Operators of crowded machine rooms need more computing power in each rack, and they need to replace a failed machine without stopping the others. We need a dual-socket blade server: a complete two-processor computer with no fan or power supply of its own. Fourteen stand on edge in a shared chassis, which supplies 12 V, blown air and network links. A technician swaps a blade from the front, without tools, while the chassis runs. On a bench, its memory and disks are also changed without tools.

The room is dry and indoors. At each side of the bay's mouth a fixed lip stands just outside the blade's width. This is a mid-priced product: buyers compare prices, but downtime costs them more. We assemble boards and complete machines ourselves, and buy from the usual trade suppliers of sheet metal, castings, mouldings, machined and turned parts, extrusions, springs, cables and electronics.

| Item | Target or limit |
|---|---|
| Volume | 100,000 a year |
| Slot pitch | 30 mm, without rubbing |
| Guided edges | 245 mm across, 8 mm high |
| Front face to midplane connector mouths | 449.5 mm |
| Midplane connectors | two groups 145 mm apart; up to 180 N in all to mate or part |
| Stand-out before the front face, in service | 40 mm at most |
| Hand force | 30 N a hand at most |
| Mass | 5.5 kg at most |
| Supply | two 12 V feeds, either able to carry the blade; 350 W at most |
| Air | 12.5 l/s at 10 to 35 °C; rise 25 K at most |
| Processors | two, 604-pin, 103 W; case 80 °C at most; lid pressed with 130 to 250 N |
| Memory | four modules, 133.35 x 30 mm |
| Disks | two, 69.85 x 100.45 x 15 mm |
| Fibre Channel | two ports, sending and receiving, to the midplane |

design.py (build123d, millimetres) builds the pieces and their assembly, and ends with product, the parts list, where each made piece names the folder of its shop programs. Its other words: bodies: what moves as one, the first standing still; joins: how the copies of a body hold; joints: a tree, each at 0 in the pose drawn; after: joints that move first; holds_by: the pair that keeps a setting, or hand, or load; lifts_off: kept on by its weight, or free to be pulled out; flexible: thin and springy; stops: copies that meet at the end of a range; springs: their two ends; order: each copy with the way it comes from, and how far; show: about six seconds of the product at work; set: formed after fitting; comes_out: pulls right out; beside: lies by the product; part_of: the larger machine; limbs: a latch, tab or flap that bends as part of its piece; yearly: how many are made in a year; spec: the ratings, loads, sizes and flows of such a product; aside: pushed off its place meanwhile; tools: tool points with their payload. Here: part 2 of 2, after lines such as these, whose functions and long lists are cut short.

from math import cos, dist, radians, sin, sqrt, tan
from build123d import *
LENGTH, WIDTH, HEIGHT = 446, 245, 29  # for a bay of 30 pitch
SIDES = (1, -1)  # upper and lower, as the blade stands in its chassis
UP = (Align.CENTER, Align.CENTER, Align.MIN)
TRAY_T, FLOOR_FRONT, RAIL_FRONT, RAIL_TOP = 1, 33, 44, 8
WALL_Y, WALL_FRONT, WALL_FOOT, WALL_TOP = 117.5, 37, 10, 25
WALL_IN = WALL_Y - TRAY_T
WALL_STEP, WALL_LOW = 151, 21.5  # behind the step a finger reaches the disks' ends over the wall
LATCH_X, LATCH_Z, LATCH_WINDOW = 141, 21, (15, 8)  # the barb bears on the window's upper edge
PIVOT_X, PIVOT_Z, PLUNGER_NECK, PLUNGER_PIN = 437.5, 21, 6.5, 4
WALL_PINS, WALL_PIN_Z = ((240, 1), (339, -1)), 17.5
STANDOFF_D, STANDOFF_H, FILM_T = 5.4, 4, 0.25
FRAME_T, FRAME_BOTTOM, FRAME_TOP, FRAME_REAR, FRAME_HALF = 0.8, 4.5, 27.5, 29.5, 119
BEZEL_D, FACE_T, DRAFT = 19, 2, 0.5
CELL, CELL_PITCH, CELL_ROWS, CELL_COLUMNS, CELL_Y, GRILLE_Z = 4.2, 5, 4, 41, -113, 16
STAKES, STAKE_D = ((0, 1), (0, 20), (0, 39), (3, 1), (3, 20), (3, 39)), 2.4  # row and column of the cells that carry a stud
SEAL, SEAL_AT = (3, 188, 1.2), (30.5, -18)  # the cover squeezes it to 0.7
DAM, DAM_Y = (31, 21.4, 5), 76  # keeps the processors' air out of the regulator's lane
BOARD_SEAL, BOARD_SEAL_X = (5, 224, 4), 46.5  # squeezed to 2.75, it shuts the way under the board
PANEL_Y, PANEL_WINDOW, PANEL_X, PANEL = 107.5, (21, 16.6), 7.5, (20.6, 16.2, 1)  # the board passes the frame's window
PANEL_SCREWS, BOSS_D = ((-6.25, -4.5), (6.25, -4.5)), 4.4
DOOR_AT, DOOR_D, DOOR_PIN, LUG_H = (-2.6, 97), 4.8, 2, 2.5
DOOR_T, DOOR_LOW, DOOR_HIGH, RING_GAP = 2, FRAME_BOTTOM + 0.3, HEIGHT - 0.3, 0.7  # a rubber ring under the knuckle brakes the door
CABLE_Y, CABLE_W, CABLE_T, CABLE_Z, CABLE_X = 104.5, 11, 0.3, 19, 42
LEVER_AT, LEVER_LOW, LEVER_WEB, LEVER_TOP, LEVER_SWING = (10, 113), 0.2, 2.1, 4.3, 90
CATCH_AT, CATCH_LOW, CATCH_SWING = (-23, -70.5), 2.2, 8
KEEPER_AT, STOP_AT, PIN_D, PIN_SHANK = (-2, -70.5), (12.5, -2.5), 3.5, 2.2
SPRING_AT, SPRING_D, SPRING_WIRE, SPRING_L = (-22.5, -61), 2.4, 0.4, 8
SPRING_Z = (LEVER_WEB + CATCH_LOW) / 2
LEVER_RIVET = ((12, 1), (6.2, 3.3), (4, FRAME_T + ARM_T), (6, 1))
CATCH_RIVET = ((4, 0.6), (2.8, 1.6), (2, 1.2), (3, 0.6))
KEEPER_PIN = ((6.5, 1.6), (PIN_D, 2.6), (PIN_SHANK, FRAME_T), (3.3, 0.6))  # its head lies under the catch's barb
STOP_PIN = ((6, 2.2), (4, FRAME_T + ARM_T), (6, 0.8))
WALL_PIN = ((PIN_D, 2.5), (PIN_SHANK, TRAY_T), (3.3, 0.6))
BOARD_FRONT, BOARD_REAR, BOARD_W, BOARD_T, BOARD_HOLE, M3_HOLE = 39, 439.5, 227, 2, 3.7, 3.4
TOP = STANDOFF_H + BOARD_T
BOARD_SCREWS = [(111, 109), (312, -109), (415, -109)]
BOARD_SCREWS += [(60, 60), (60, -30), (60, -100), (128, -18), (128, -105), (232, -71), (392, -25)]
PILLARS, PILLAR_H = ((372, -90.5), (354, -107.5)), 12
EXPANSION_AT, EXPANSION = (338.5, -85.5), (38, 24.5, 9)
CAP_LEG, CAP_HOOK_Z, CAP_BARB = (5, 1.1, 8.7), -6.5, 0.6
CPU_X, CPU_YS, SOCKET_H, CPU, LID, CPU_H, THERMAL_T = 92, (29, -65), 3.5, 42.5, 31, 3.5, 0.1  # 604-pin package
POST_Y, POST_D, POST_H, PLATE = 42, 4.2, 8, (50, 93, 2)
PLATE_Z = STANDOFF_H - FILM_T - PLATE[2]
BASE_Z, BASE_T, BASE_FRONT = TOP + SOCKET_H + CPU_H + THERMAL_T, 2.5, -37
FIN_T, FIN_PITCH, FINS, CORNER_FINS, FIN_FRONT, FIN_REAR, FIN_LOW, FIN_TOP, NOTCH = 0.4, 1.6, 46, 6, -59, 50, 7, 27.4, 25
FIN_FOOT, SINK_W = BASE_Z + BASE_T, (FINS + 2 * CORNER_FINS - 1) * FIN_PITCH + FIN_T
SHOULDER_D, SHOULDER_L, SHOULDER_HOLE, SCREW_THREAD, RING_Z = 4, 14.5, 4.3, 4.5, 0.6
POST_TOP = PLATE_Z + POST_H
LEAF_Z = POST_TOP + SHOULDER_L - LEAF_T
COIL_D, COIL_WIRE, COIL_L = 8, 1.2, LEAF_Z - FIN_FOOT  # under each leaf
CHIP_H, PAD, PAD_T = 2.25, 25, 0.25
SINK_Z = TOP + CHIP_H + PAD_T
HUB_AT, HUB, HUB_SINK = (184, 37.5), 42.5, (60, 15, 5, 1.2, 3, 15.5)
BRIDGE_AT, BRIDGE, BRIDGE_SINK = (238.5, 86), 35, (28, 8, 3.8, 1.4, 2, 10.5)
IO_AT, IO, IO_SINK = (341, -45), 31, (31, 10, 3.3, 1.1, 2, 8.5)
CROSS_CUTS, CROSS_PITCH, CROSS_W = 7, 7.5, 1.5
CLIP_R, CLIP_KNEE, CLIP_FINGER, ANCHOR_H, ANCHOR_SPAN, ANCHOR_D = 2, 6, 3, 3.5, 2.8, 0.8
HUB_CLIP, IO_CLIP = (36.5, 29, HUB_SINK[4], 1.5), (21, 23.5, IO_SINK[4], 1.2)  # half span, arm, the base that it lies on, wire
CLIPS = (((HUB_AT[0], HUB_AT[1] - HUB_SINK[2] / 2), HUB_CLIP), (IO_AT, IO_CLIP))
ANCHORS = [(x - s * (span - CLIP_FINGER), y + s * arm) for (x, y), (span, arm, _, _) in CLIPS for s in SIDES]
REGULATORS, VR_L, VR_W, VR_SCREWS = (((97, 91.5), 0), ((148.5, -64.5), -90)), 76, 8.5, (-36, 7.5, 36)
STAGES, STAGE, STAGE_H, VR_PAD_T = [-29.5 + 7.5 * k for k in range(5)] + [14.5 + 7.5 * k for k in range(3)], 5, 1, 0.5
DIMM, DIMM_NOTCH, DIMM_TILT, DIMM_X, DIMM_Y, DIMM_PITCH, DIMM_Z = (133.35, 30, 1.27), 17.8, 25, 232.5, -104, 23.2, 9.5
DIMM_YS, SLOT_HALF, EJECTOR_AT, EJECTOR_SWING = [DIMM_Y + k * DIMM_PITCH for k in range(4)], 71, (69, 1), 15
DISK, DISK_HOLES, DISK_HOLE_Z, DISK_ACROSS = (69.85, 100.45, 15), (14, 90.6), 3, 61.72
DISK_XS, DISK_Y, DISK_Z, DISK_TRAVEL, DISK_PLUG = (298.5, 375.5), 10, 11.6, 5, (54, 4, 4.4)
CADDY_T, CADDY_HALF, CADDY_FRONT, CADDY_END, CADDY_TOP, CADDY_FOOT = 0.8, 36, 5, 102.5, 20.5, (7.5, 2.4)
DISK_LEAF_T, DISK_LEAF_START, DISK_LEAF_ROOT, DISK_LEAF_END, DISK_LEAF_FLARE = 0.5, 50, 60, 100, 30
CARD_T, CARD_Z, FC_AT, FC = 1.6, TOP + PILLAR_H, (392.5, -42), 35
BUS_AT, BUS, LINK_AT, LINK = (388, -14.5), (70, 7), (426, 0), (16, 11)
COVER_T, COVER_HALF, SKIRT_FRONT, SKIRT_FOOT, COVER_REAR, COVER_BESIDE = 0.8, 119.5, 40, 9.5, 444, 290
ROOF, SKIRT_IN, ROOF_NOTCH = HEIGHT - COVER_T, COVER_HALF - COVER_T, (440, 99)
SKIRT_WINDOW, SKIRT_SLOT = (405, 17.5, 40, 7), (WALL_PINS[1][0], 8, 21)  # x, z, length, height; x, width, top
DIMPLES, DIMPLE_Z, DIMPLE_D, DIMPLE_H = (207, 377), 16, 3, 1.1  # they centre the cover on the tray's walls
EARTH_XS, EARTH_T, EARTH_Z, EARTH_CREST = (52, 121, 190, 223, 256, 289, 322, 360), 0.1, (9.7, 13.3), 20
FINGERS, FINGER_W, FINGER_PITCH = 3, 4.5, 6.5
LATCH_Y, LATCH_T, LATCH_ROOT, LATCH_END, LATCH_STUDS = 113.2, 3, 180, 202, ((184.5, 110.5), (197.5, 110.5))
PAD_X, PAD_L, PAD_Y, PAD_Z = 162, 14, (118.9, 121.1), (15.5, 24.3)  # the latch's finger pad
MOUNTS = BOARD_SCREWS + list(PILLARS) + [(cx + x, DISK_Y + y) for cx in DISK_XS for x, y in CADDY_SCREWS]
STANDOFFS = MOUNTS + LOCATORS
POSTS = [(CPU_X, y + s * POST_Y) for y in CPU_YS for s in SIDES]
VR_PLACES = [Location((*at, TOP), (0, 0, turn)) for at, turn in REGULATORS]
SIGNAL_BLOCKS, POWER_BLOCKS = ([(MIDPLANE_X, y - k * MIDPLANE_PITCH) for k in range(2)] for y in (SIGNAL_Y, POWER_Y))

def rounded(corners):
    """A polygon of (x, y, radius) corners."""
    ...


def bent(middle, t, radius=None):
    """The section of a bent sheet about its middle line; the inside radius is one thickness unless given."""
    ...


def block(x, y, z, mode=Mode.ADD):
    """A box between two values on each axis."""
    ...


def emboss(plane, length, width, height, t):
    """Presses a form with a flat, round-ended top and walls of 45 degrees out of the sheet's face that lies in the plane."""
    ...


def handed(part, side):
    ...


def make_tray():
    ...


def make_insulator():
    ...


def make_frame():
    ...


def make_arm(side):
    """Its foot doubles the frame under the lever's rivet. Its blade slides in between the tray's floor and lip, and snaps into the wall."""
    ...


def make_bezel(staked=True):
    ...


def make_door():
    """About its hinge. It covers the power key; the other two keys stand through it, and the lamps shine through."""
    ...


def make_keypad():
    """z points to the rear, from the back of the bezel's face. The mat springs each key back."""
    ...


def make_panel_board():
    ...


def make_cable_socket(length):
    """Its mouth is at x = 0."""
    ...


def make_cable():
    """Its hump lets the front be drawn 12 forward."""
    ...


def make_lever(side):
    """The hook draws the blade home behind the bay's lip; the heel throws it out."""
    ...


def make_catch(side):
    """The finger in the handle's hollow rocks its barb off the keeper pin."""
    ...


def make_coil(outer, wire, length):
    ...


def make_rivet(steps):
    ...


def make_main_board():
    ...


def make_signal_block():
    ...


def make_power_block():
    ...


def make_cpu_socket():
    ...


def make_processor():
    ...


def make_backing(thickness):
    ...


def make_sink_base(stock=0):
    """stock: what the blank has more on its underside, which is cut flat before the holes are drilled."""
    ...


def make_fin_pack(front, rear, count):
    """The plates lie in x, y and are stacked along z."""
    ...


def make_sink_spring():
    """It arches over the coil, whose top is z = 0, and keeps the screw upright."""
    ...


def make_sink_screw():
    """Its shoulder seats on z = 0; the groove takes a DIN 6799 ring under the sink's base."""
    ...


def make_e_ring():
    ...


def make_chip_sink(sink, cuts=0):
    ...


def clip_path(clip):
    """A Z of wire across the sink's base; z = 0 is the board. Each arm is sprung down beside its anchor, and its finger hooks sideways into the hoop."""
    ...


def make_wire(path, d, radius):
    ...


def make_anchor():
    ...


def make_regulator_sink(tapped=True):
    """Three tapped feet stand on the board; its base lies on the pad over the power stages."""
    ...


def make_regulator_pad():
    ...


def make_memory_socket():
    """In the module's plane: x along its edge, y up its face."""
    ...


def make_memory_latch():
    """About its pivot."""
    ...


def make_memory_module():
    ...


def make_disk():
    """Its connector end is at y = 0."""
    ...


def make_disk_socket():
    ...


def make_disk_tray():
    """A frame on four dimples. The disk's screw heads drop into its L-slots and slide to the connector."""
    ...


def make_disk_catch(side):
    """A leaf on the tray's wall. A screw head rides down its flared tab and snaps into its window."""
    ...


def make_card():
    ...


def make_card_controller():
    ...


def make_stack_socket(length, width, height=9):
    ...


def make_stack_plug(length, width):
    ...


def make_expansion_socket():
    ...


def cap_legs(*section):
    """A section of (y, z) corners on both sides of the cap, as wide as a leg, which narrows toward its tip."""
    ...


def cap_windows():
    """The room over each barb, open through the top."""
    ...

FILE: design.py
def make_cap():
    """Its skirt centres it in the expansion connector's mouth; two legs snap over the sides and let go on their ramps."""
    length, width, y, tip = EXPANSION[0] - 3.4, EXPANSION[1] - 3.4, EXPANSION[1] / 2, CAP_HOOK_Z - CAP_BARB - 0.1
    with BuildPart() as cap:
        with BuildSketch():
            RectangleRounded(length + 2.5, width + 2, 2)
            RectangleRounded(24, width + 7, 1)  # finger ledges
        extrude(amount=1.5)
        with BuildSketch():
            RectangleRounded(length, width, 1.5)
            RectangleRounded(length - 2.4, width - 2.4, 0.5, mode=Mode.SUBTRACT)
        extrude(amount=-2.8)
        add(cap_legs((y - CAP_BARB, 0), (y - CAP_BARB, tip), (y + 0.2, -CAP_LEG[2]), (y + 0.2 + CAP_LEG[1], -CAP_LEG[2]), (y + 0.4 + CAP_LEG[1], 0)))
        add(cap_windows(), mode=Mode.SUBTRACT)
    return cap.part

def make_cover():
    y, z = COVER_HALF - COVER_T / 2, HEIGHT - COVER_T / 2
    with BuildPart() as cover:
        with BuildSketch(Plane.YZ.offset(SKIRT_FRONT)):
            add(bent([(0, z), (y, z), (y, SKIRT_FOOT)], COVER_T))
        extrude(amount=COVER_REAR - SKIRT_FRONT)
        fillet(cover.faces().sort_by(Axis.Z)[0].edges().filter_by(Axis.Y), 5)
        front, edge = BEZEL_D + 0.3, COVER_HALF - 3
        extrude(Pos(0, 0, ROOF) * rounded([(front, 0, 0), (SKIRT_FRONT, 0, 0), (SKIRT_FRONT, edge, 0), (front, edge, 2)]), amount=COVER_T)
        notch = [(ROOF_NOTCH[0], 0, 0), (LENGTH, 0, 0), (LENGTH, ROOF_NOTCH[1] + 3, 0), (*ROOF_NOTCH, 2)]  # it swings clear of the midplane connectors
        extrude(Pos(0, 0, ROOF) * rounded(notch), amount=COVER_T, mode=Mode.SUBTRACT)
        with BuildSketch(Plane.XZ):
            with Locations((PIVOT_X + 5, PIVOT_Z)):  # hooks on the plunger's pin
                SlotCenterToCenter(10, PLUNGER_PIN + 0.3)
            with Locations((PAD_X, (PAD_Z[0] + PAD_Z[1] - 1) / 2)):  # the latch's pad stands through it
                RectangleRounded(PAD_L + 1.5, PAD_Z[1] - PAD_Z[0] + 2.5, 1)
            with Locations(SKIRT_WINDOW[:2]):
                RectangleRounded(*SKIRT_WINDOW[2:], 2)
            with Locations((SKIRT_SLOT[0], 0)):
                SlotOverall(2 * SKIRT_SLOT[2], SKIRT_SLOT[1], rotation=90)
        extrude(amount=-WIDTH, mode=Mode.SUBTRACT)
        with Locations([(*at, HEIGHT) for at in LATCH_STUDS]):
            CounterSinkHole(STAKE_D / 2 + 0.1, STAKE_D / 2 + 0.7, COVER_T, 90)
        for x in DIMPLES:
            emboss(Plane((x, SKIRT_IN, DIMPLE_Z), (1, 0, 0), (0, -1, 0)), DIMPLE_D, DIMPLE_D, DIMPLE_H, COVER_T)
        mirror(about=Plane.XZ)
    return cover.part


def make_earthing_spring():
    """Welded inside a skirt, which is y = 0. Its fingers are bent further than they sit, and wipe on the tray's wall."""
    h, gap, pitch = EARTH_T / 2, SKIRT_IN - WALL_Y, FINGER_PITCH
    with BuildPart() as spring:
        with BuildSketch(Plane.YZ):
            add(bent([(-h, EARTH_Z[0]), (-h, EARTH_Z[1]), (h - gap - 0.01, EARTH_CREST), (-gap / 2, EARTH_CREST + 2)], EARTH_T, 6 * EARTH_T))
        extrude(amount=((FINGERS - 1) * pitch + FINGER_W) / 2, both=True)
        with Locations((0, 0, EARTH_Z[1] - 0.3)):
            with GridLocations(pitch, 0, FINGERS - 1, 1):
                Box(pitch - FINGER_W, 4 * gap, HEIGHT, align=UP, mode=Mode.SUBTRACT)
    return spring.part


def latch_tops():
    """The room over the latch's arm and pad, from the side."""
    tip = LATCH_X - LATCH_WINDOW[0]
    return Plane.XZ * rounded([(tip, LATCH_Z, 0), (WALL_STEP - 2, LATCH_Z, 1), (WALL_STEP + 2, PAD_Z[1], 1), (LATCH_ROOT - 1, PAD_Z[1], 1.5),
                               (LATCH_ROOT, ROOF, 0), (tip, ROOF, 0)])


def latch_ramp(x, length, top, bottom):
    """A drafted wedge on the latch's arm, whose slope runs between two points (y, z)."""
    middle = LATCH_Y + LATCH_T / 2
    loft([Pos(x, (y + middle) / 2, z) * Face.make_rect(size, abs(y - middle)) for (y, z), size in ((top, length), (bottom, length - 0.3))])


def make_cover_latch(side, staked=True):
    """An arm inside the tray's wall, with a barb that springs out into the wall's window. Its pad reaches over the wall and stands proud of the skirt."""
    out, barb, low, foot = LATCH_Y + LATCH_T, LATCH_WINDOW[0] / 2 - 1.5, 14, LATCH_Y - 6
    with BuildPart() as latch:
        with BuildSketch(Plane.XY.offset(ROOF)):
            add(rounded([(LATCH_X - barb - 0.5, LATCH_Y, 0.5), (LATCH_END, LATCH_Y, 0), (LATCH_END, out, 0.5), (LATCH_X - barb - 0.5, out, 0.3)]))
        extrude(amount=low - ROOF, taper=DRAFT)
        extrude(latch_tops(), amount=WIDTH, both=True, mode=Mode.SUBTRACT)
        block((LATCH_ROOT + 0.5, LATCH_END - 0.5), (foot, LATCH_Y + 1), (ROOF - 2, ROOF))
        latch_ramp(LATCH_X, 2 * barb, (WALL_Y + 0.2, LATCH_Z), (out - 0.4, LATCH_Z - 5.5))  # barb
        for x in (LATCH_ROOT + 1.8, LATCH_END - 1.8):  # gussets under the foot
            latch_ramp(x, 1.8, (foot, ROOF - 2), (LATCH_Y + 0.4, low + 3))
        block((PAD_X - 5, PAD_X + 5), (out - 1, PAD_Y[0] + 1), (WALL_LOW + 0.6, PAD_Z[1]))  # neck
        with BuildSketch(Plane.XY.offset(PAD_Z[1])):
            with Locations((PAD_X, sum(PAD_Y) / 2)):
                RectangleRounded(PAD_L, PAD_Y[1] - PAD_Y[0], 0.8)
        extrude(amount=PAD_Z[0] - PAD_Z[1], taper=DRAFT)
        with Locations([(*at, ROOF - 0.1) for at in LATCH_STUDS]):
            Cylinder(STAKE_D / 2, COVER_T + (0.1 if staked else 0.6), align=UP)
            if staked:
                with Locations((0, 0, COVER_T - 0.5)):
                    Cone(STAKE_D / 2 + 0.1, STAKE_D / 2 + 0.7, 0.6, align=UP)
    return handed(latch.part, side)


def make_plunger():
    with BuildPart() as plunger:
        Cylinder(6, 12, align=(Align.CENTER, Align.CENTER, Align.MAX))
        chamfer(plunger.edges().sort_by(Axis.Z)[0], 0.8)
        Cylinder(PLUNGER_NECK / 2 + 0.04, TRAY_T, align=UP)  # its clinching shank
        Cylinder(PLUNGER_PIN / 2, 5.5, align=UP)
    return plunger.part


def make_pillar():
    with BuildPart() as pillar:
        with BuildSketch():
            RegularPolygon(5.5 / 2, 6, major_radius=False)
        extrude(amount=PILLAR_H)
        Cylinder(1.5, 5, align=(Align.CENTER, Align.CENTER, Align.MAX))
        with Locations((0, 0, PILLAR_H)):
            Hole(1.5, 6)
    return pillar.part


def make_pan_screw(d, length, head, height):
    with BuildPart() as screw:
        Cylinder(head / 2, height, align=UP)
        chamfer(screw.edges().sort_by(Axis.Z)[-1], 0.55 * height - 0.05)
        Cylinder(d / 2, length, align=(Align.CENTER, Align.CENTER, Align.MAX))
        with Locations((0, 0, height)):
            for turn in (0, 90):
                Box(d, d / 4, height, rotation=(0, 0, turn), mode=Mode.SUBTRACT)
    return screw.part


def make_cap_screw():
    with BuildPart() as screw:
        Cylinder(2.75, 3, align=UP)
        Cylinder(1.5, 3, align=(Align.CENTER, Align.CENTER, Align.MAX))
        with BuildSketch(Plane.XY.offset(3)):
            RegularPolygon(1.25, 6, major_radius=False)
        extrude(amount=-1.5, mode=Mode.SUBTRACT)
    return screw.part


def make_sleeve(outer, inner, length):
    with BuildPart() as sleeve:
        Cylinder(outer / 2, length, align=UP)
        Hole(inner / 2)
    return sleeve.part


def make_slab(length, width, height):
    with BuildPart() as slab:
        Box(length, width, height, align=UP)
    return slab.part


def on_lever(side, at=(0, 0), z=0):
    return (LEVER_AT[0] + at[0], side * (LEVER_AT[1] + at[1]), z)


SEATS = [Location((DIMM_X, y, DIMM_Z), (DIMM_TILT, 0, 0)) for y in DIMM_YS]
EJECTORS = [seat * Location((s * EJECTOR_AT[0], EJECTOR_AT[1], 0), (0, 90 - 90 * s, 0)) for seat in SEATS for s in SIDES]
BESIDE = Location((0, COVER_BESIDE, -SKIRT_FOOT))
EARTHS = [Location((x, s * SKIRT_IN, 0), (0, 0, 90 - 90 * s)) for s in SIDES for x in EARTH_XS]

if __name__ == "__main__":
    panel = Plane((0, PANEL_Y, GRILLE_Z), (0, 1, 0), (1, 0, 0)).location
    pack_w, corner_w = ((n - 1) * FIN_PITCH + FIN_T for n in (FINS, CORNER_FINS))
    corners = [Location((CPU_X, y + edge, 0), (90, 0, 0)) for y in CPU_YS for edge in (SINK_W / 2, corner_w - SINK_W / 2)]
    standoff, post, wave_washer = make_sleeve(STANDOFF_D, 3, STANDOFF_H), make_sleeve(POST_D, 3, POST_H), make_sleeve(12, 6.4, 0.5)

    coil, sink_screw, e_ring, earthing_spring = make_coil(COIL_D, COIL_WIRE, COIL_L), make_sink_screw(), make_e_ring(), make_earthing_spring()
    m3x5, m3x6, m2x6 = make_pan_screw(3, 5, 5.6, 2.4), make_pan_screw(3, 6, 5.6, 2.4), make_pan_screw(2, 6, 4, 1.6)
    tapping, disk_screw, pillar, plunger, anchor = make_pan_screw(2.2, 6.5, 4.2, 1.8), make_cap_screw(), make_pillar(), make_plunger(), make_anchor()
    lever_rivet, catch_rivet, keeper, stop_pin, wall_pin = map(make_rivet, (LEVER_RIVET, CATCH_RIVET, KEEPER_PIN, STOP_PIN, WALL_PIN))
    catch_spring, signal_block, power_block = make_coil(SPRING_D, SPRING_WIRE, SPRING_L), make_signal_block(), make_power_block()
    cpu_socket, processor, thermal_film = make_cpu_socket(), make_processor(), make_slab(LID, LID, THERMAL_T)
    plate, film, base, leaf = make_backing(PLATE[2]), make_backing(FILM_T), make_sink_base(), make_sink_spring()
    middle_fins = make_fin_pack(FIN_FRONT, FIN_REAR, FINS)
    front_fins, rear_fins = make_fin_pack(FIN_FRONT, -NOTCH, CORNER_FINS), make_fin_pack(NOTCH, FIN_REAR, CORNER_FINS)
    pad, stage, vr_pad, vr_sink = make_slab(PAD, PAD, PAD_T), make_slab(STAGE, STAGE, STAGE_H), make_regulator_pad(), make_regulator_sink()
    memory_socket, memory_latch, module = make_memory_socket(), make_memory_latch(), make_memory_module()
    disk, disk_socket, disk_tray = make_disk(), make_disk_socket(), make_disk_tray()
    assembly = Compound(children=[
        Location() * make_tray(),  # Tray-1
        *[Pos(at) * standoff for at in STANDOFFS],  # Standoff
        *[Location((PIVOT_X, s * WALL_IN, PIVOT_Z), (-90 * s, 0, 0)) * plunger for s in SIDES],  # Pivot plunger
        *[Location((x, s * (WALL_IN - WALL_PIN[0][1]), WALL_PIN_Z), (-90 * s, 0, 0)) * wall_pin for x, s in WALL_PINS],  # Wall pin
        Pos(0, 0, TRAY_T) * make_insulator(),  # Insulator-1
        Pos(BOARD_SEAL_X, 0, TRAY_T + FILM_T) * make_slab(*BOARD_SEAL),  # Board seal-1
        Pos(0, 0, STANDOFF_H) * make_main_board(),  # Main board-1
        *[Pos(*at, TOP) * m3x5 for at in BOARD_SCREWS],  # Screw
        *[Pos(*at, TOP + CADDY_T) * m3x6 for at in MOUNTS[-8:]],  # Disk tray screw
        *[Pos(*at, TOP) * pillar for at in PILLARS],  # Pillar
        *[Pos(*at, TOP) * signal_block for at in SIGNAL_BLOCKS],  # Midplane signal connector
        *[Pos(*at, TOP) * power_block for at in POWER_BLOCKS],  # Midplane power connector
        Pos(*EXPANSION_AT, TOP) * make_expansion_socket(),  # Expansion connector-1
        Pos(*EXPANSION_AT, TOP + EXPANSION[2]) * make_cap(),  # Expansion cap-1
        *[Pos(CPU_X, y, TOP) * cpu_socket for y in CPU_YS],  # Processor socket
        *[Pos(CPU_X, y, TOP + SOCKET_H) * processor for y in CPU_YS],  # Processor
        *[Pos(CPU_X, y, BASE_Z - THERMAL_T) * thermal_film for y in CPU_YS],  # Thermal film
        *[Pos(CPU_X, y, PLATE_Z) * plate for y in CPU_YS],  # Backing plate
        *[Pos(CPU_X, y, STANDOFF_H - FILM_T) * film for y in CPU_YS],  # Backing film
        *[Pos(*at, PLATE_Z) * post for at in POSTS],  # Post
        *[Pos(CPU_X, y, BASE_Z) * base for y in CPU_YS],  # Heat sink base
        *[Location((CPU_X, y + pack_w / 2, 0), (90, 0, 0)) * middle_fins for y in CPU_YS],  # Middle fins
        *[place * front_fins for place in corners],  # Front fins
        *[place * rear_fins for place in corners],  # Rear fins
        *[Pos(*at, FIN_FOOT) * coil for at in POSTS],  # Sink coil
        *[Pos(*at, LEAF_Z) * leaf for at in POSTS],  # Sink spring
        *[Pos(*at, POST_TOP) * sink_screw for at in POSTS],  # Sink screw
        *[Pos(*at, POST_TOP + RING_Z) * e_ring for at in POSTS],  # Retaining ring
        Pos(*HUB_AT, TOP) * make_slab(HUB, HUB, CHIP_H),  # Memory hub-1
        Pos(*BRIDGE_AT, TOP) * make_slab(BRIDGE, BRIDGE, CHIP_H),  # Bridge chip-1
        Pos(*IO_AT, TOP) * make_slab(IO, IO, CHIP_H),  # IO chip-1
        *[Pos(*at, TOP + CHIP_H) * pad for at in (HUB_AT, BRIDGE_AT, IO_AT)],  # Thermal pad
        Pos(*HUB_AT, SINK_Z) * make_chip_sink(HUB_SINK, CROSS_CUTS),  # Hub heat sink-1
        Pos(*BRIDGE_AT, SINK_Z) * make_chip_sink(BRIDGE_SINK),  # Bridge heat sink-1
        Pos(*IO_AT, SINK_Z) * make_chip_sink(IO_SINK),  # IO heat sink-1
        *[Pos(*at, TOP) * anchor for at in ANCHORS],  # Anchor
        Pos(*CLIPS[0][0], TOP) * make_wire(clip_path(HUB_CLIP), HUB_CLIP[3], CLIP_R),  # Hub clip-1
        Pos(*CLIPS[1][0], TOP) * make_wire(clip_path(IO_CLIP), IO_CLIP[3], CLIP_R),  # IO clip-1
        *[place * Pos(x, 0) * stage for place in VR_PLACES for x in STAGES],  # Power stage
        *[place * Pos(0, 0, STAGE_H) * vr_pad for place in VR_PLACES],  # Regulator pad
        *[place * vr_sink for place in VR_PLACES],  # Regulator heat sink
        *[place * Location((x, 0, -BOARD_T), (180, 0, 0)) * m2x6 for place in VR_PLACES for x in VR_SCREWS],  # Regulator screw
        *[seat * memory_socket for seat in SEATS],  # Memory socket
        *[place * memory_latch for place in EJECTORS],  # Memory latch
        *[seat * module for seat in SEATS[:2]],  # Memory module
        *[Pos(x, DISK_Y, TOP) * disk_socket for x in DISK_XS],  # Disk connector
        *[Pos(x, DISK_Y) * disk_tray for x in DISK_XS],  # Disk tray
        Pos(DISK_XS[0], DISK_Y) * make_disk_catch(-1),  # Front disk catch-1
        Pos(DISK_XS[1], DISK_Y) * make_disk_catch(1),  # Rear disk catch-1
        *[Pos(x, DISK_Y, DISK_Z) * disk for x in DISK_XS],  # Disk
        *[Location((x + s * DISK[0] / 2, DISK_Y + y, DISK_Z + DISK_HOLE_Z), (0, 90 * s, 0)) * disk_screw for x in DISK_XS for s in SIDES for y in DISK_HOLES],  # Disk screw
        Pos(*BUS_AT, TOP) * make_stack_socket(*BUS),  # Bus socket-1
        Pos(*LINK_AT, TOP) * make_stack_socket(*LINK),  # Link socket-1
        Pos(*BUS_AT, TOP) * make_stack_plug(*BUS),  # Bus plug-1
        Pos(*LINK_AT, TOP) * make_stack_plug(*LINK),  # Link plug-1
        Pos(0, 0, CARD_Z) * make_card(),  # Fibre Channel card-1
        Pos(*FC_AT, CARD_Z + CARD_T) * make_card_controller(),  # Card controller-1
        Pos(*FC_AT, CARD_Z + CARD_T + CHIP_H) * make_rivet([(24, 0.2)]),  # Controller slug-1
        Pos(*PILLARS[0], CARD_Z + CARD_T) * m3x6,  # Card screw-1
        Location() * make_frame(),  # Front frame-1
        Location() * make_arm(1),  # Upper arm-1
        Location() * make_arm(-1),  # Lower arm-1
        Location() * make_bezel(),  # Bezel-1
        Pos(*SEAL_AT, FRAME_TOP) * make_slab(*SEAL),  # Air seal-1
        Location((FACE_T + FRAME_T + DAM[0] / 2, DAM_Y, GRILLE_Z), (90, 0, 0)) * make_slab(*DAM),  # Air dam-1
        panel * Pos(0, 0, FACE_T) * make_keypad(),  # Keypad-1
        panel * Pos(0, 0, PANEL_X) * make_panel_board(),  # Panel board-1
        *[panel * Pos(*at, PANEL_X + PANEL[2]) * tapping for at in PANEL_SCREWS],  # Panel screw
        Location((PANEL_X + PANEL[2] + 4, CABLE_Y, CABLE_Z), (0, 0, 180)) * make_cable_socket(4),  # Panel socket-1
        Pos(CABLE_X, CABLE_Y, TOP + 1.25) * make_cable_socket(5.5),  # Cable socket-1
        Pos(0, CABLE_Y) * make_cable(),  # Panel cable-1
        Pos(DOOR_AT) * make_door(),  # Panel door-1
        Pos(*DOOR_AT, DOOR_LOW + LUG_H + RING_GAP / 2) * Torus(DOOR_PIN / 2 + 0.5, 0.5),  # Friction ring-1
        Pos(*DOOR_AT, FRAME_BOTTOM + 0.25) * make_rivet([(DOOR_PIN, 24 - LUG_H), (DOOR_PIN + 0.1, LUG_H)]),  # Door pin-1
        Pos(on_lever(1)) * make_lever(1),  # Upper lever-1
        Pos(on_lever(-1)) * make_lever(-1),  # Lower lever-1
        Pos(on_lever(1)) * make_catch(1),  # Upper catch-1
        Pos(on_lever(-1)) * make_catch(-1),  # Lower catch-1
        *[Location(on_lever(s, SPRING_AT, SPRING_Z), (0, 90, 0)) * catch_spring for s in SIDES],  # Catch spring
        *[Location(on_lever(s, CATCH_AT, LEVER_TOP), (180, 0, 0)) * catch_rivet for s in SIDES],  # Catch rivet
        *[Pos(on_lever(s, z=LEVER_LOW)) * lever_rivet for s in SIDES],  # Lever rivet
        *[Pos(on_lever(s, z=LEVER_LOW + LEVER_RIVET[0][1])) * wave_washer for s in SIDES],  # Wave washer
        *[Pos(on_lever(s, KEEPER_AT, FRAME_BOTTOM - KEEPER_PIN[0][1] - KEEPER_PIN[1][1])) * keeper for s in SIDES],  # Keeper pin
        *[Pos(on_lever(s, STOP_AT, FRAME_BOTTOM - STOP_PIN[0][1])) * stop_pin for s in SIDES],  # Stop pin
        BESIDE * make_cover(),  # Cover-1
        *[BESIDE * place * earthing_spring for place in EARTHS],  # Earthing spring
        BESIDE * make_cover_latch(1),  # Upper cover latch-1
        BESIDE * make_cover_latch(-1),  # Lower cover latch-1
    ])


def copies(name, *numbers):
    """copies("Post", 4): Post-1 to Post-4; copies("Post", 3, 4): Post-3 to Post-4."""
    return [f"{name}-{k}" for k in range(numbers[0] if len(numbers) > 1 else 1, numbers[-1] + 1)]


def made(name, material, finish, **more):
    return {name: {"folder": name.lower().replace(" ", "_"), "material": material, "finish": finish, **more}}


def bought(name, what, material, finish, grams, **more):
    return {name: {"bought": what, "material": material, "finish": finish, "grams": grams, **more}}


def put(names, way=(0, 0, 1), travel=40):
    return {"put": names.split(", ") if isinstance(names, str) else names, "from": way, "travel": travel}


def m3(male, start, end):
    return {"male": male, "d": 3, "pitch": 0.5, "from": start, "to": end}


STEEL, BLACK, DARK, BEIGE = "galvanised steel DX51D", "#17191d plastic", "#2b3045 plastic", "#ddd3b4 plastic"
DOWN, FRONT, REAR = (0, 0, -1), (-1, 0, 0), (1, 0, 0)
SLANT = (0, cos(radians(DIMM_TILT)), sin(radians(DIMM_TILT)))
HANDS = (("Upper", 1, 1), ("Lower", -1, 2))  # name, side, number of its copies
DISKS = (("Front", -1, 1), ("Rear", 1, 2))
SOLDERED = [*copies("Processor socket", 2), "Memory hub-1", "Bridge chip-1", "IO chip-1", *copies("Power stage", 16), *copies("Anchor", 4),
            *copies("Disk connector", 2), "Bus socket-1", "Link socket-1", "Expansion connector-1", "Cable socket-1"]
CHIPS = (("Memory hub", "Hub heat sink"), ("Bridge chip", "Bridge heat sink"), ("IO chip", "IO heat sink"))
MIDPLANE = copies("Midplane signal connector", 2) + copies("Midplane power connector", 2)
PACKS = {n: [f"Middle fins-{n}", *copies("Front fins", 2 * n - 1, 2 * n), *copies("Rear fins", 2 * n - 1, 2 * n)] for n in (1, 2)}
MEMORY_SOCKET = "DIMM socket, 240 contacts, 25 degrees, with two latches"
CONTROLLER = "Fibre Channel controller, 35 mm ball grid with heat slug, 1.8 W"

product = {
    "name": "Dual-socket blade server",
    "yearly": 100000,
    "part_of": "blade chassis",
    "pieces": {
        **made("Tray", STEEL, "zinc steel"),
        **made("Cover", STEEL, "zinc steel"),
        **made("Front frame", STEEL, "zinc steel"),
        **made("Bezel", "PC-ABS V0", BLACK, set=True),
        **made("Panel door", "PC V0", "clear"),
        **made("Keypad", "silicone", "clear"),
        **made("Air seal", "foam", "#9a9078 plastic"),
        **made("Air dam", "foam", BLACK),
        **made("Board seal", "foam", BLACK),
        **made("Insulator", "PC V0", "#c9ccd0 plastic"),
        **made("Backing film", "PC V0", BLACK),
        **made("Backing plate", STEEL, "zinc steel"),
        **made("Main board", "FR4", "#17541c plastic"),
        **made("Panel board", "FR4", "#17541c plastic"),
        **made("Fibre Channel card", "FR4", "#1c7a22 plastic"),
        **made("Expansion cap", "PC V0", "#a32a08 plastic"),
        **made("Disk tray", "stainless steel 304", "stainless steel"),
        **made("Regulator heat sink", "aluminium A380", "aluminium"),
        **made("Catch spring", "stainless steel 304", "stainless steel"),
        **made("Sink coil", "spring steel", "nickel"),
        **{k: v for hand, _, _ in HANDS for k, v in {**made(f"{hand} lever", "zinc", "black paint"), **made(f"{hand} catch", "acetal (POM)", BLACK),
                                                    **made(f"{hand} arm", "stainless steel 304", "stainless steel"),
                                                    **made(f"{hand} cover latch", "PC-ABS V0", BLACK, set=True)}.items()},
        **{k: v for names, material, finish, more in (
            (("Heat sink base", "Middle fins", "Front fins", "Rear fins"), "copper", "copper", {}),
            (("Hub heat sink", "Bridge heat sink", "IO heat sink"), "aluminium 6063-T6", "aluminium", {}),
            (("Sink spring", "Earthing spring"), "stainless spring steel 301", "stainless steel", {}),
            (("Hub clip", "IO clip", "Front disk catch", "Rear disk catch"), "stainless spring steel 301", "stainless steel", {"flexible": True}),
            (("Lever rivet", "Catch rivet", "Keeper pin", "Stop pin", "Wall pin"), "cold-heading steel C10C", "zinc steel", {"set": True}),
        ) for name in names for k, v in made(name, material, finish, **more).items()},
        "Post": {"bought": "STANDOFF M3x8"},
        "Screw": {"bought": "ISO7045 M3x5"},
        "Disk tray screw": {"bought": "ISO7045 M3x6"},
        "Card screw": {"bought": "ISO7045 M3x6"},
        "Retaining ring": {"bought": "DIN6799 3.2"},
        "Wave washer": {"bought": "DIN137 M6"},
        "Regulator screw": {"bought": "ISO7045 M2x6"},
        "Disk screw": {"bought": "ISO4762 M3x3"},
        "Panel screw": {"bought": "TAPPING 2.2x6.5"},
        "Friction ring": {"bought": "ORING 2x1"},
        **bought("Standoff", "self-clinching standoff, M3 through, 4 high, 5.4 body", "steel", "zinc steel", 0.5, threads=[m3(False, (0, 0, STANDOFF_H), (0, 0, 0))]),
        **bought("Sink screw", "captive heat sink screw, cross recess, M3 with a shoulder of 4 x 14.5 and a ring groove", "steel", "brass", 2.3,
                 threads=[m3(True, (0, 0, 0), (0, 0, -SCREW_THREAD))]),
        **bought("Pillar", "nickel-plated hexagon pillar, 12 high, M3 stud and M3 bore", "brass", "nickel", 2.7,
                 threads=[m3(True, (0, 0, 0), (0, 0, -5)), m3(False, (0, 0, PILLAR_H), (0, 0, PILLAR_H - 6))]),
        **bought("Door pin", "knurled hinge pin 2 x 24, one end knurled to 2.1", "steel", "zinc steel", 0.6),
        **bought("Pivot plunger", "self-clinching spring plunger, 4 mm pin", "steel", "chrome", 8),
        **bought("Anchor", "solder anchor for heat sink clips", "brass", "nickel", 0.06),
        **bought("Midplane signal connector", "backplane receptacle, right angle, 60 press-fit contacts, one of them short", "LCP", DARK, 12),
        **bought("Midplane power connector", "backplane power and guide module, 12 V 40 A, press-fit", "LCP", DARK, 8),
        **bought("Expansion connector", "mezzanine receptacle, 200 contacts", "LCP", BEIGE, 9),
        **bought("Bus socket", "stacking receptacle, 160 contacts, 12 mm", "LCP", BEIGE, 5),
        **bought("Bus plug", "stacking plug, 160 contacts, 12 mm", "LCP", BEIGE, 4),
        **bought("Link socket", "high-speed stacking receptacle, 20 contacts, 12 mm", "LCP", "#c8861e plastic", 2),
        **bought("Link plug", "high-speed stacking plug, 20 contacts, 12 mm", "LCP", "#c8861e plastic", 2),
        **bought("Disk connector", "SCA-2 receptacle, 80 contacts, right angle", "LCP", DARK, 12),

        **bought("Cable socket", "flat cable socket, 10 contacts, 1 mm, side entry", "LCP", BEIGE, 0.4),
        **bought("Panel socket", "flat cable socket, 10 contacts, 1 mm, top entry", "LCP", BEIGE, 0.3),
        **bought("Panel cable", "flat flexible cable, 10 ways, 1 mm pitch", "PET", "#6b1417 plastic", 0.6, flexible=True),
        **bought("Processor socket", "zero-force socket, 604 pins", "LCP", BEIGE, 18),
        **bought("Processor", "processor, 604 pins, 103 W", "copper", "nickel", 25),
        **bought("Thermal film", "phase-change thermal pad 0.1, stuck to the sink, 4 W/mK", "acrylic", "grey plastic", 0.3),
        **bought("Thermal pad", "thermal pad 25 x 25 x 0.25, self-adhesive, 3 W/mK", "acrylic", "grey plastic", 0.4),
        **bought("Regulator pad", "thermal gap pad 0.7, pressed to 0.5, self-adhesive, 3 W/mK", "acrylic", "grey plastic", 0.6),
        **bought("Memory hub", "memory controller chip, 42.5 mm ball grid, 10 W", "epoxy", BLACK, 9),
        **bought("Bridge chip", "PCI-X bridge chip, 35 mm ball grid, 3 W", "epoxy", BLACK, 5),
        **bought("IO chip", "I/O controller chip, 31 mm ball grid, 4 W", "epoxy", BLACK, 4),
        **bought("Power stage", "power stage chip 5 x 5, 12 V, 1.2 W", "epoxy", BLACK, 0.1),
        **bought("Card controller", CONTROLLER, "epoxy", BLACK, 5),
        **bought("Controller slug", CONTROLLER, "copper", "nickel", 1),
        **bought("Memory socket", MEMORY_SOCKET, "LCP", DARK, 14),
        **bought("Memory latch", MEMORY_SOCKET, "PA6", "white plastic", 0.5),
        **bought("Memory module", "DDR2 registered DIMM, 240 contacts, 1.8 V 5 W", "FR4", "#2fc22a plastic", 18),
        **bought("Disk", "2.5 inch SCSI disk drive, 15 mm, 5 V and 12 V, 8 W", "aluminium", "aluminium", 220,
                 threads=[m3(False, (s * DISK[0] / 2, y, DISK_HOLE_Z), (s * (DISK[0] / 2 - 5), y, DISK_HOLE_Z)) for s in SIDES for y in DISK_HOLES]),
    },
    "beside": ["Cover-1", "Upper cover latch-1", "Lower cover latch-1", *copies("Earthing spring", len(EARTHS))],
    "bodies": {
        "tray": ["Tray-1"],
        "door": ["Panel door-1"],
        **{f"{hand} lever": [f"{hand} lever-1", f"Catch rivet-{n}", f"Catch spring-{n}"] for hand, _, n in HANDS},
        **{f"{hand} catch": [f"{hand} catch-1"] for hand, _, _ in HANDS},
        **{f"disk {n}": [f"Disk-{n}", *copies("Disk screw", 4 * n - 3, 4 * n)] for n in (1, 2)},
        **{f"module {n}": [f"Memory module-{n}"] for n in (1, 2)},
        **{f"memory latch {n}": [f"Memory latch-{n}"] for n in range(1, 9)},
    },
    "joins": [
        # Standoffs and plungers are clinched: the sheet flows into their grooves
        *[[c, "Tray-1", "press"] for c in copies("Standoff", len(STANDOFFS)) + copies("Pivot plunger", 2)],
        *[[c, "Tray-1", "stake"] for c in copies("Wall pin", 2)],
        ["Insulator-1", "Tray-1", "glue"],
        ["Board seal-1", "Insulator-1", "glue"],
        *[[c, "Main board-1", "solder"] for c in SOLDERED + copies("Memory socket", 4)],
        *[[c, "Main board-1", "press"] for c in MIDPLANE],
        ["Expansion cap-1", "Expansion connector-1", "snap"],
        *[[f"Post-{k}", f"Backing plate-{(k + 1) // 2}", "press"] for k in range(1, 5)],
        *[join for n in (1, 2) for join in (
            [f"Backing film-{n}", f"Backing plate-{n}", "glue"], [f"Backing film-{n}", "Main board-1", "glue"],
            [f"Regulator pad-{n}", f"Regulator heat sink-{n}", "glue"], [f"Thermal film-{n}", f"Heat sink base-{n}", "glue"],
            *[[c, f"Heat sink base-{n}", "solder"] for c in PACKS[n]])],
        *[[f"Thermal pad-{n}", f"{name}-1", "glue"] for n, pair in enumerate(CHIPS, 1) for name in pair],
        *[[f"{end} disk catch-1", f"Disk tray-{n}", "weld"] for end, _, n in DISKS],
        *[[c, "Fibre Channel card-1", "solder"] for c in ("Bus plug-1", "Link plug-1", "Card controller-1")],
        ["Controller slug-1", "Card controller-1", "glue"],
        *[[c, "Cover-1", "weld"] for c in copies("Earthing spring", len(EARTHS))],
        ["Bezel-1", "Front frame-1", "stake"],
        *[[c, "Front frame-1", "glue"] for c in ("Air seal-1", "Air dam-1")],
        ["Door pin-1", "Bezel-1", "press"],
        ["Panel socket-1", "Panel board-1", "solder"],
        ["Panel cable-1", "Panel socket-1", "press"],  # each end is gripped by its socket's contacts
        ["Panel cable-1", "Cable socket-1", "press"],
        *[join for hand, _, n in HANDS for join in (
            *[[f"{pin}-{n}", f"{hand} arm-1", "stake"] for pin in ("Lever rivet", "Stop pin")],  # through the frame's floor and the arm's foot
            [f"Keeper pin-{n}", "Front frame-1", "stake"], [f"{hand} arm-1", "Tray-1", "snap"],
            [f"Catch rivet-{n}", f"{hand} lever-1", "stake"], [f"{hand} cover latch-1", "Cover-1", "stake"])],
    ],
    "joints": [
        *[joint for hand, s, n in HANDS for joint in (
            {"name": f"{hand} lever", "type": "hinge", "on": "tray", "moves": f"{hand} lever", "at": on_lever(s, z=LEVER_WEB), "axis": (0, 0, -s),
             "range": [0, LEVER_SWING], "after": {f"{hand} catch": CATCH_SWING}, "holds_by": [f"{hand} catch-1", f"Keeper pin-{n}"]},
            {"name": f"{hand} catch", "type": "hinge", "on": f"{hand} lever", "moves": f"{hand} catch", "at": on_lever(s, CATCH_AT, 3),
             "axis": (0, 0, -s), "range": [0, CATCH_SWING]})],
        {"name": "door", "type": "hinge", "on": "tray", "moves": "door", "at": (*DOOR_AT, GRILLE_Z), "axis": (0, 0, 1), "range": [0, 90],
         "holds_by": ["Friction ring-1", "Panel door-1"]},
        # A disk lifts out only at the open end of its slots
        *[{"name": f"disk {n}", "type": "slide", "on": "tray", "moves": f"disk {n}", "at": (DISK_XS[n - 1], DISK_Y, DISK_Z), "axis": (0, 1, 0),
           "range": [0, DISK_TRAVEL], "lifts_off": True, "after": {f"disk catch {n}": 5}, "holds_by": [f"{end} disk catch-1", f"Disk screw-{4 if s < 0 else 6}"]} for end, s, n in DISKS],
        *[{"name": f"memory latch {n}", "type": "hinge", "on": "tray", "moves": f"memory latch {n}", "at": place.position, "axis": -Plane(place).z_dir,
           "range": [0, EJECTOR_SWING], "holds_by": [f"Memory latch-{n}", f"Memory socket-{(n + 1) // 2}"]} for n, place in enumerate(EJECTORS, 1)],
        # Home, a module is held by its socket's contacts and both latches; the hand holds it only on its way out
        *[{"name": f"module {n}", "type": "slide", "on": "tray", "moves": f"module {n}", "at": SEATS[n - 1].position, "axis": SLANT, "range": [0, 12],
           "comes_out": True, "after": {f"memory latch {k}": EJECTOR_SWING for k in (2 * n - 1, 2 * n)}, "holds_by": "hand"} for n in (1, 2)],
    ],
    "limbs": [{"name": f"disk catch {n}", "of": f"{end} disk catch-1", "box": [(-40, DISK_LEAF_ROOT, 0), (40, DISK_LEAF_END + 1, HEIGHT)],
               "at": (DISK_XS[n - 1] + s * CADDY_HALF, DISK_Y + DISK_LEAF_ROOT, DISK_Z), "axis": (0, 0, -s), "range": [0, 5]} for end, s, n in DISKS],
    "stops": [
        *[stop for hand, _, n in HANDS for stop in (
            {"joint": f"{hand} lever", "at": 0, "between": [f"{hand} lever-1", f"Keeper pin-{n}"]},
            {"joint": f"{hand} lever", "at": LEVER_SWING, "between": [f"{hand} lever-1", f"Stop pin-{n}"]},
            *[{"joint": f"{hand} catch", "at": at, "between": [f"{hand} catch-1", f"{hand} lever-1"]} for at in (0, CATCH_SWING)])],
        *[{"joint": "door", "at": at, "between": ["Panel door-1", "Bezel-1"]} for at in (0, 90)],
        *[{"joint": f"disk {n}", "at": at, "between": [f"Disk screw-{4 * n - 3}", f"Disk tray-{n}"]} for n in (1, 2) for at in (0, DISK_TRAVEL)],
    ],
    "springs": [{"copy": f"Catch spring-{n}", "from": [f"{hand} catch", on_lever(s, SPRING_AT, SPRING_Z)],
                 "to": [f"{hand} lever", on_lever(s, (SPRING_AT[0] + SPRING_L, SPRING_AT[1]), SPRING_Z)]} for hand, s, n in HANDS],
    "order": [
        *[{"group": f"backing {n}", "steps": [put(f"Backing plate-{n}"), put(copies("Post", 2 * n - 1, 2 * n), DOWN), put(f"Backing film-{n}")]} for n in (1, 2)],
        {"group": "board", "steps": [
            put("Main board-1"), put(SOLDERED), *[put([f"Memory socket-{n}", *copies("Memory latch", 2 * n - 1, 2 * n)]) for n in (4, 3, 2, 1)], put(MIDPLANE),
            put(copies("Thermal pad", 3) + copies("Regulator pad", 2)),
            put(["Hub heat sink-1", "Bridge heat sink-1", "IO heat sink-1", *copies("Regulator heat sink", 2)]),
            put(copies("Regulator screw", 6), DOWN), put("Hub clip-1, IO clip-1"), put("@backing 1", DOWN), put("@backing 2", DOWN)]},
        *[{"group": f"sink {n}", "steps": [
            put(f"Heat sink base-{n}"), put(PACKS[n]), *[put(copies(name, 2 * n - 1, 2 * n)) for name in ("Sink coil", "Sink spring", "Sink screw")],
            put(copies("Retaining ring", 2 * n - 1, 2 * n), FRONT, 12), put(f"Thermal film-{n}", DOWN)]} for n in (1, 2)],
        *[{"group": f"disk tray {n}", "steps": [put(f"Disk tray-{n}"), put(f"{end} disk catch-1", (s, 0, 0))]} for end, s, n in DISKS],
        *[{"group": f"disk {n}", "steps": [put(f"Disk-{n}"), put(copies("Disk screw", 4 * n - 3, 4 * n - 2), REAR), put(copies("Disk screw", 4 * n - 1, 4 * n), FRONT)]} for n in (1, 2)],
        {"group": "controller", "steps": [put("Card controller-1, Controller slug-1")]},
        {"group": "card", "steps": [put("Fibre Channel card-1"), put("@controller"), put("Bus plug-1, Link plug-1", DOWN)]},
        *[{"group": f"lever {n}", "steps": [put(f"{hand} lever-1"), put(f"Catch spring-{n}"), put(f"{hand} catch-1"), put(f"Catch rivet-{n}")]} for hand, _, n in HANDS],
        {"group": "panel", "steps": [put("Panel board-1"), put("Panel socket-1", REAR)]},
        {"group": "bezel", "steps": [
            put("Bezel-1"), put("Keypad-1", REAR), put("@panel", REAR), put(copies("Panel screw", 2), REAR),
            put("Friction ring-1", FRONT), put("Panel door-1", FRONT), put("Door pin-1")]},
        {"group": "front", "steps": [
            put("Front frame-1"), *[put(f"{hand} arm-1", (0, s, 0)) for hand, s, _ in HANDS], put("@lever 1", DOWN), put("@lever 2", DOWN),
            *[put(copies(name, 2), DOWN) for name in ("Wave washer", "Lever rivet", "Stop pin", "Keeper pin")],
            put("@bezel", FRONT), put("Air seal-1"), put("Air dam-1", REAR), put("Panel cable-1", REAR, 70)]},
        {"group": "cover", "steps": [
            put("Cover-1"), put(copies("Earthing spring", len(EARTHS)), DOWN),
            *[{"put": [f"{hand} cover latch-1"], "path": [(0, 0, -1.5), (0, -5 * s, 0), (0, 0, -30)]} for hand, s, _ in HANDS]]},
        put("Tray-1"), put(copies("Standoff", len(STANDOFFS)), DOWN),
        put("Pivot plunger-1, Wall pin-1", (0, -1, 0)), put("Pivot plunger-2, Wall pin-2", (0, 1, 0)), put("Insulator-1"), put("Board seal-1"),
        put("@board"), put(copies("Screw", len(BOARD_SCREWS)) + copies("Pillar", 2)), put("@disk tray 1"), put("@disk tray 2"), put(copies("Disk tray screw", 8)),
        put(copies("Processor", 2)), put("@sink 1"), put("@sink 2"),
        *[{**put(f"Memory module-{n}", SLANT, 25), "aside": {f"Memory latch-{2 * n - 1}": (3, 0, 0), f"Memory latch-{2 * n}": (-3, 0, 0)}} for n in (2, 1)],
        *[{"put": [f"@disk {n}"], "path": [(0, DISK_TRAVEL, 0), (0, 0, 30)]} for n in (1, 2)],
        put("Expansion cap-1"), put("@card"), put("Card screw-1"), put("@front", FRONT, 70), put("@cover"),
    ],
    "show": [
        {"move": {"Upper catch": CATCH_SWING, "Lower catch": CATCH_SWING}, "seconds": 0.5},
        {"move": {"Upper lever": LEVER_SWING, "Lower lever": LEVER_SWING}, "seconds": 1.5},
        {"move": {"Upper lever": 0, "Lower lever": 0}, "seconds": 1.5},
        {"move": {"Upper catch": 0, "Lower catch": 0}, "seconds": 0.3},
        {"move": {"door": 90}, "seconds": 0.8},
        {"light": True, "seconds": 1},
        {"move": {"door": 0}, "seconds": 0.8},
    ],
    "spec": {
        "volts": 12, "watts": 300, "grams": 4500,
        "mates": [["Disk-1", "drive 2.5"], ["Disk tray-1", "drive 2.5 bay"]],
        "swap": {"pull": FRONT, "grip": "Lower lever-1", "release": "Lower catch", "tools": False},  # both levers and catches are worked together
        "air": {"in": FRONT, "watts": 300, "rise": 20, "inlet": 35, "m_s": 3},
    },
}
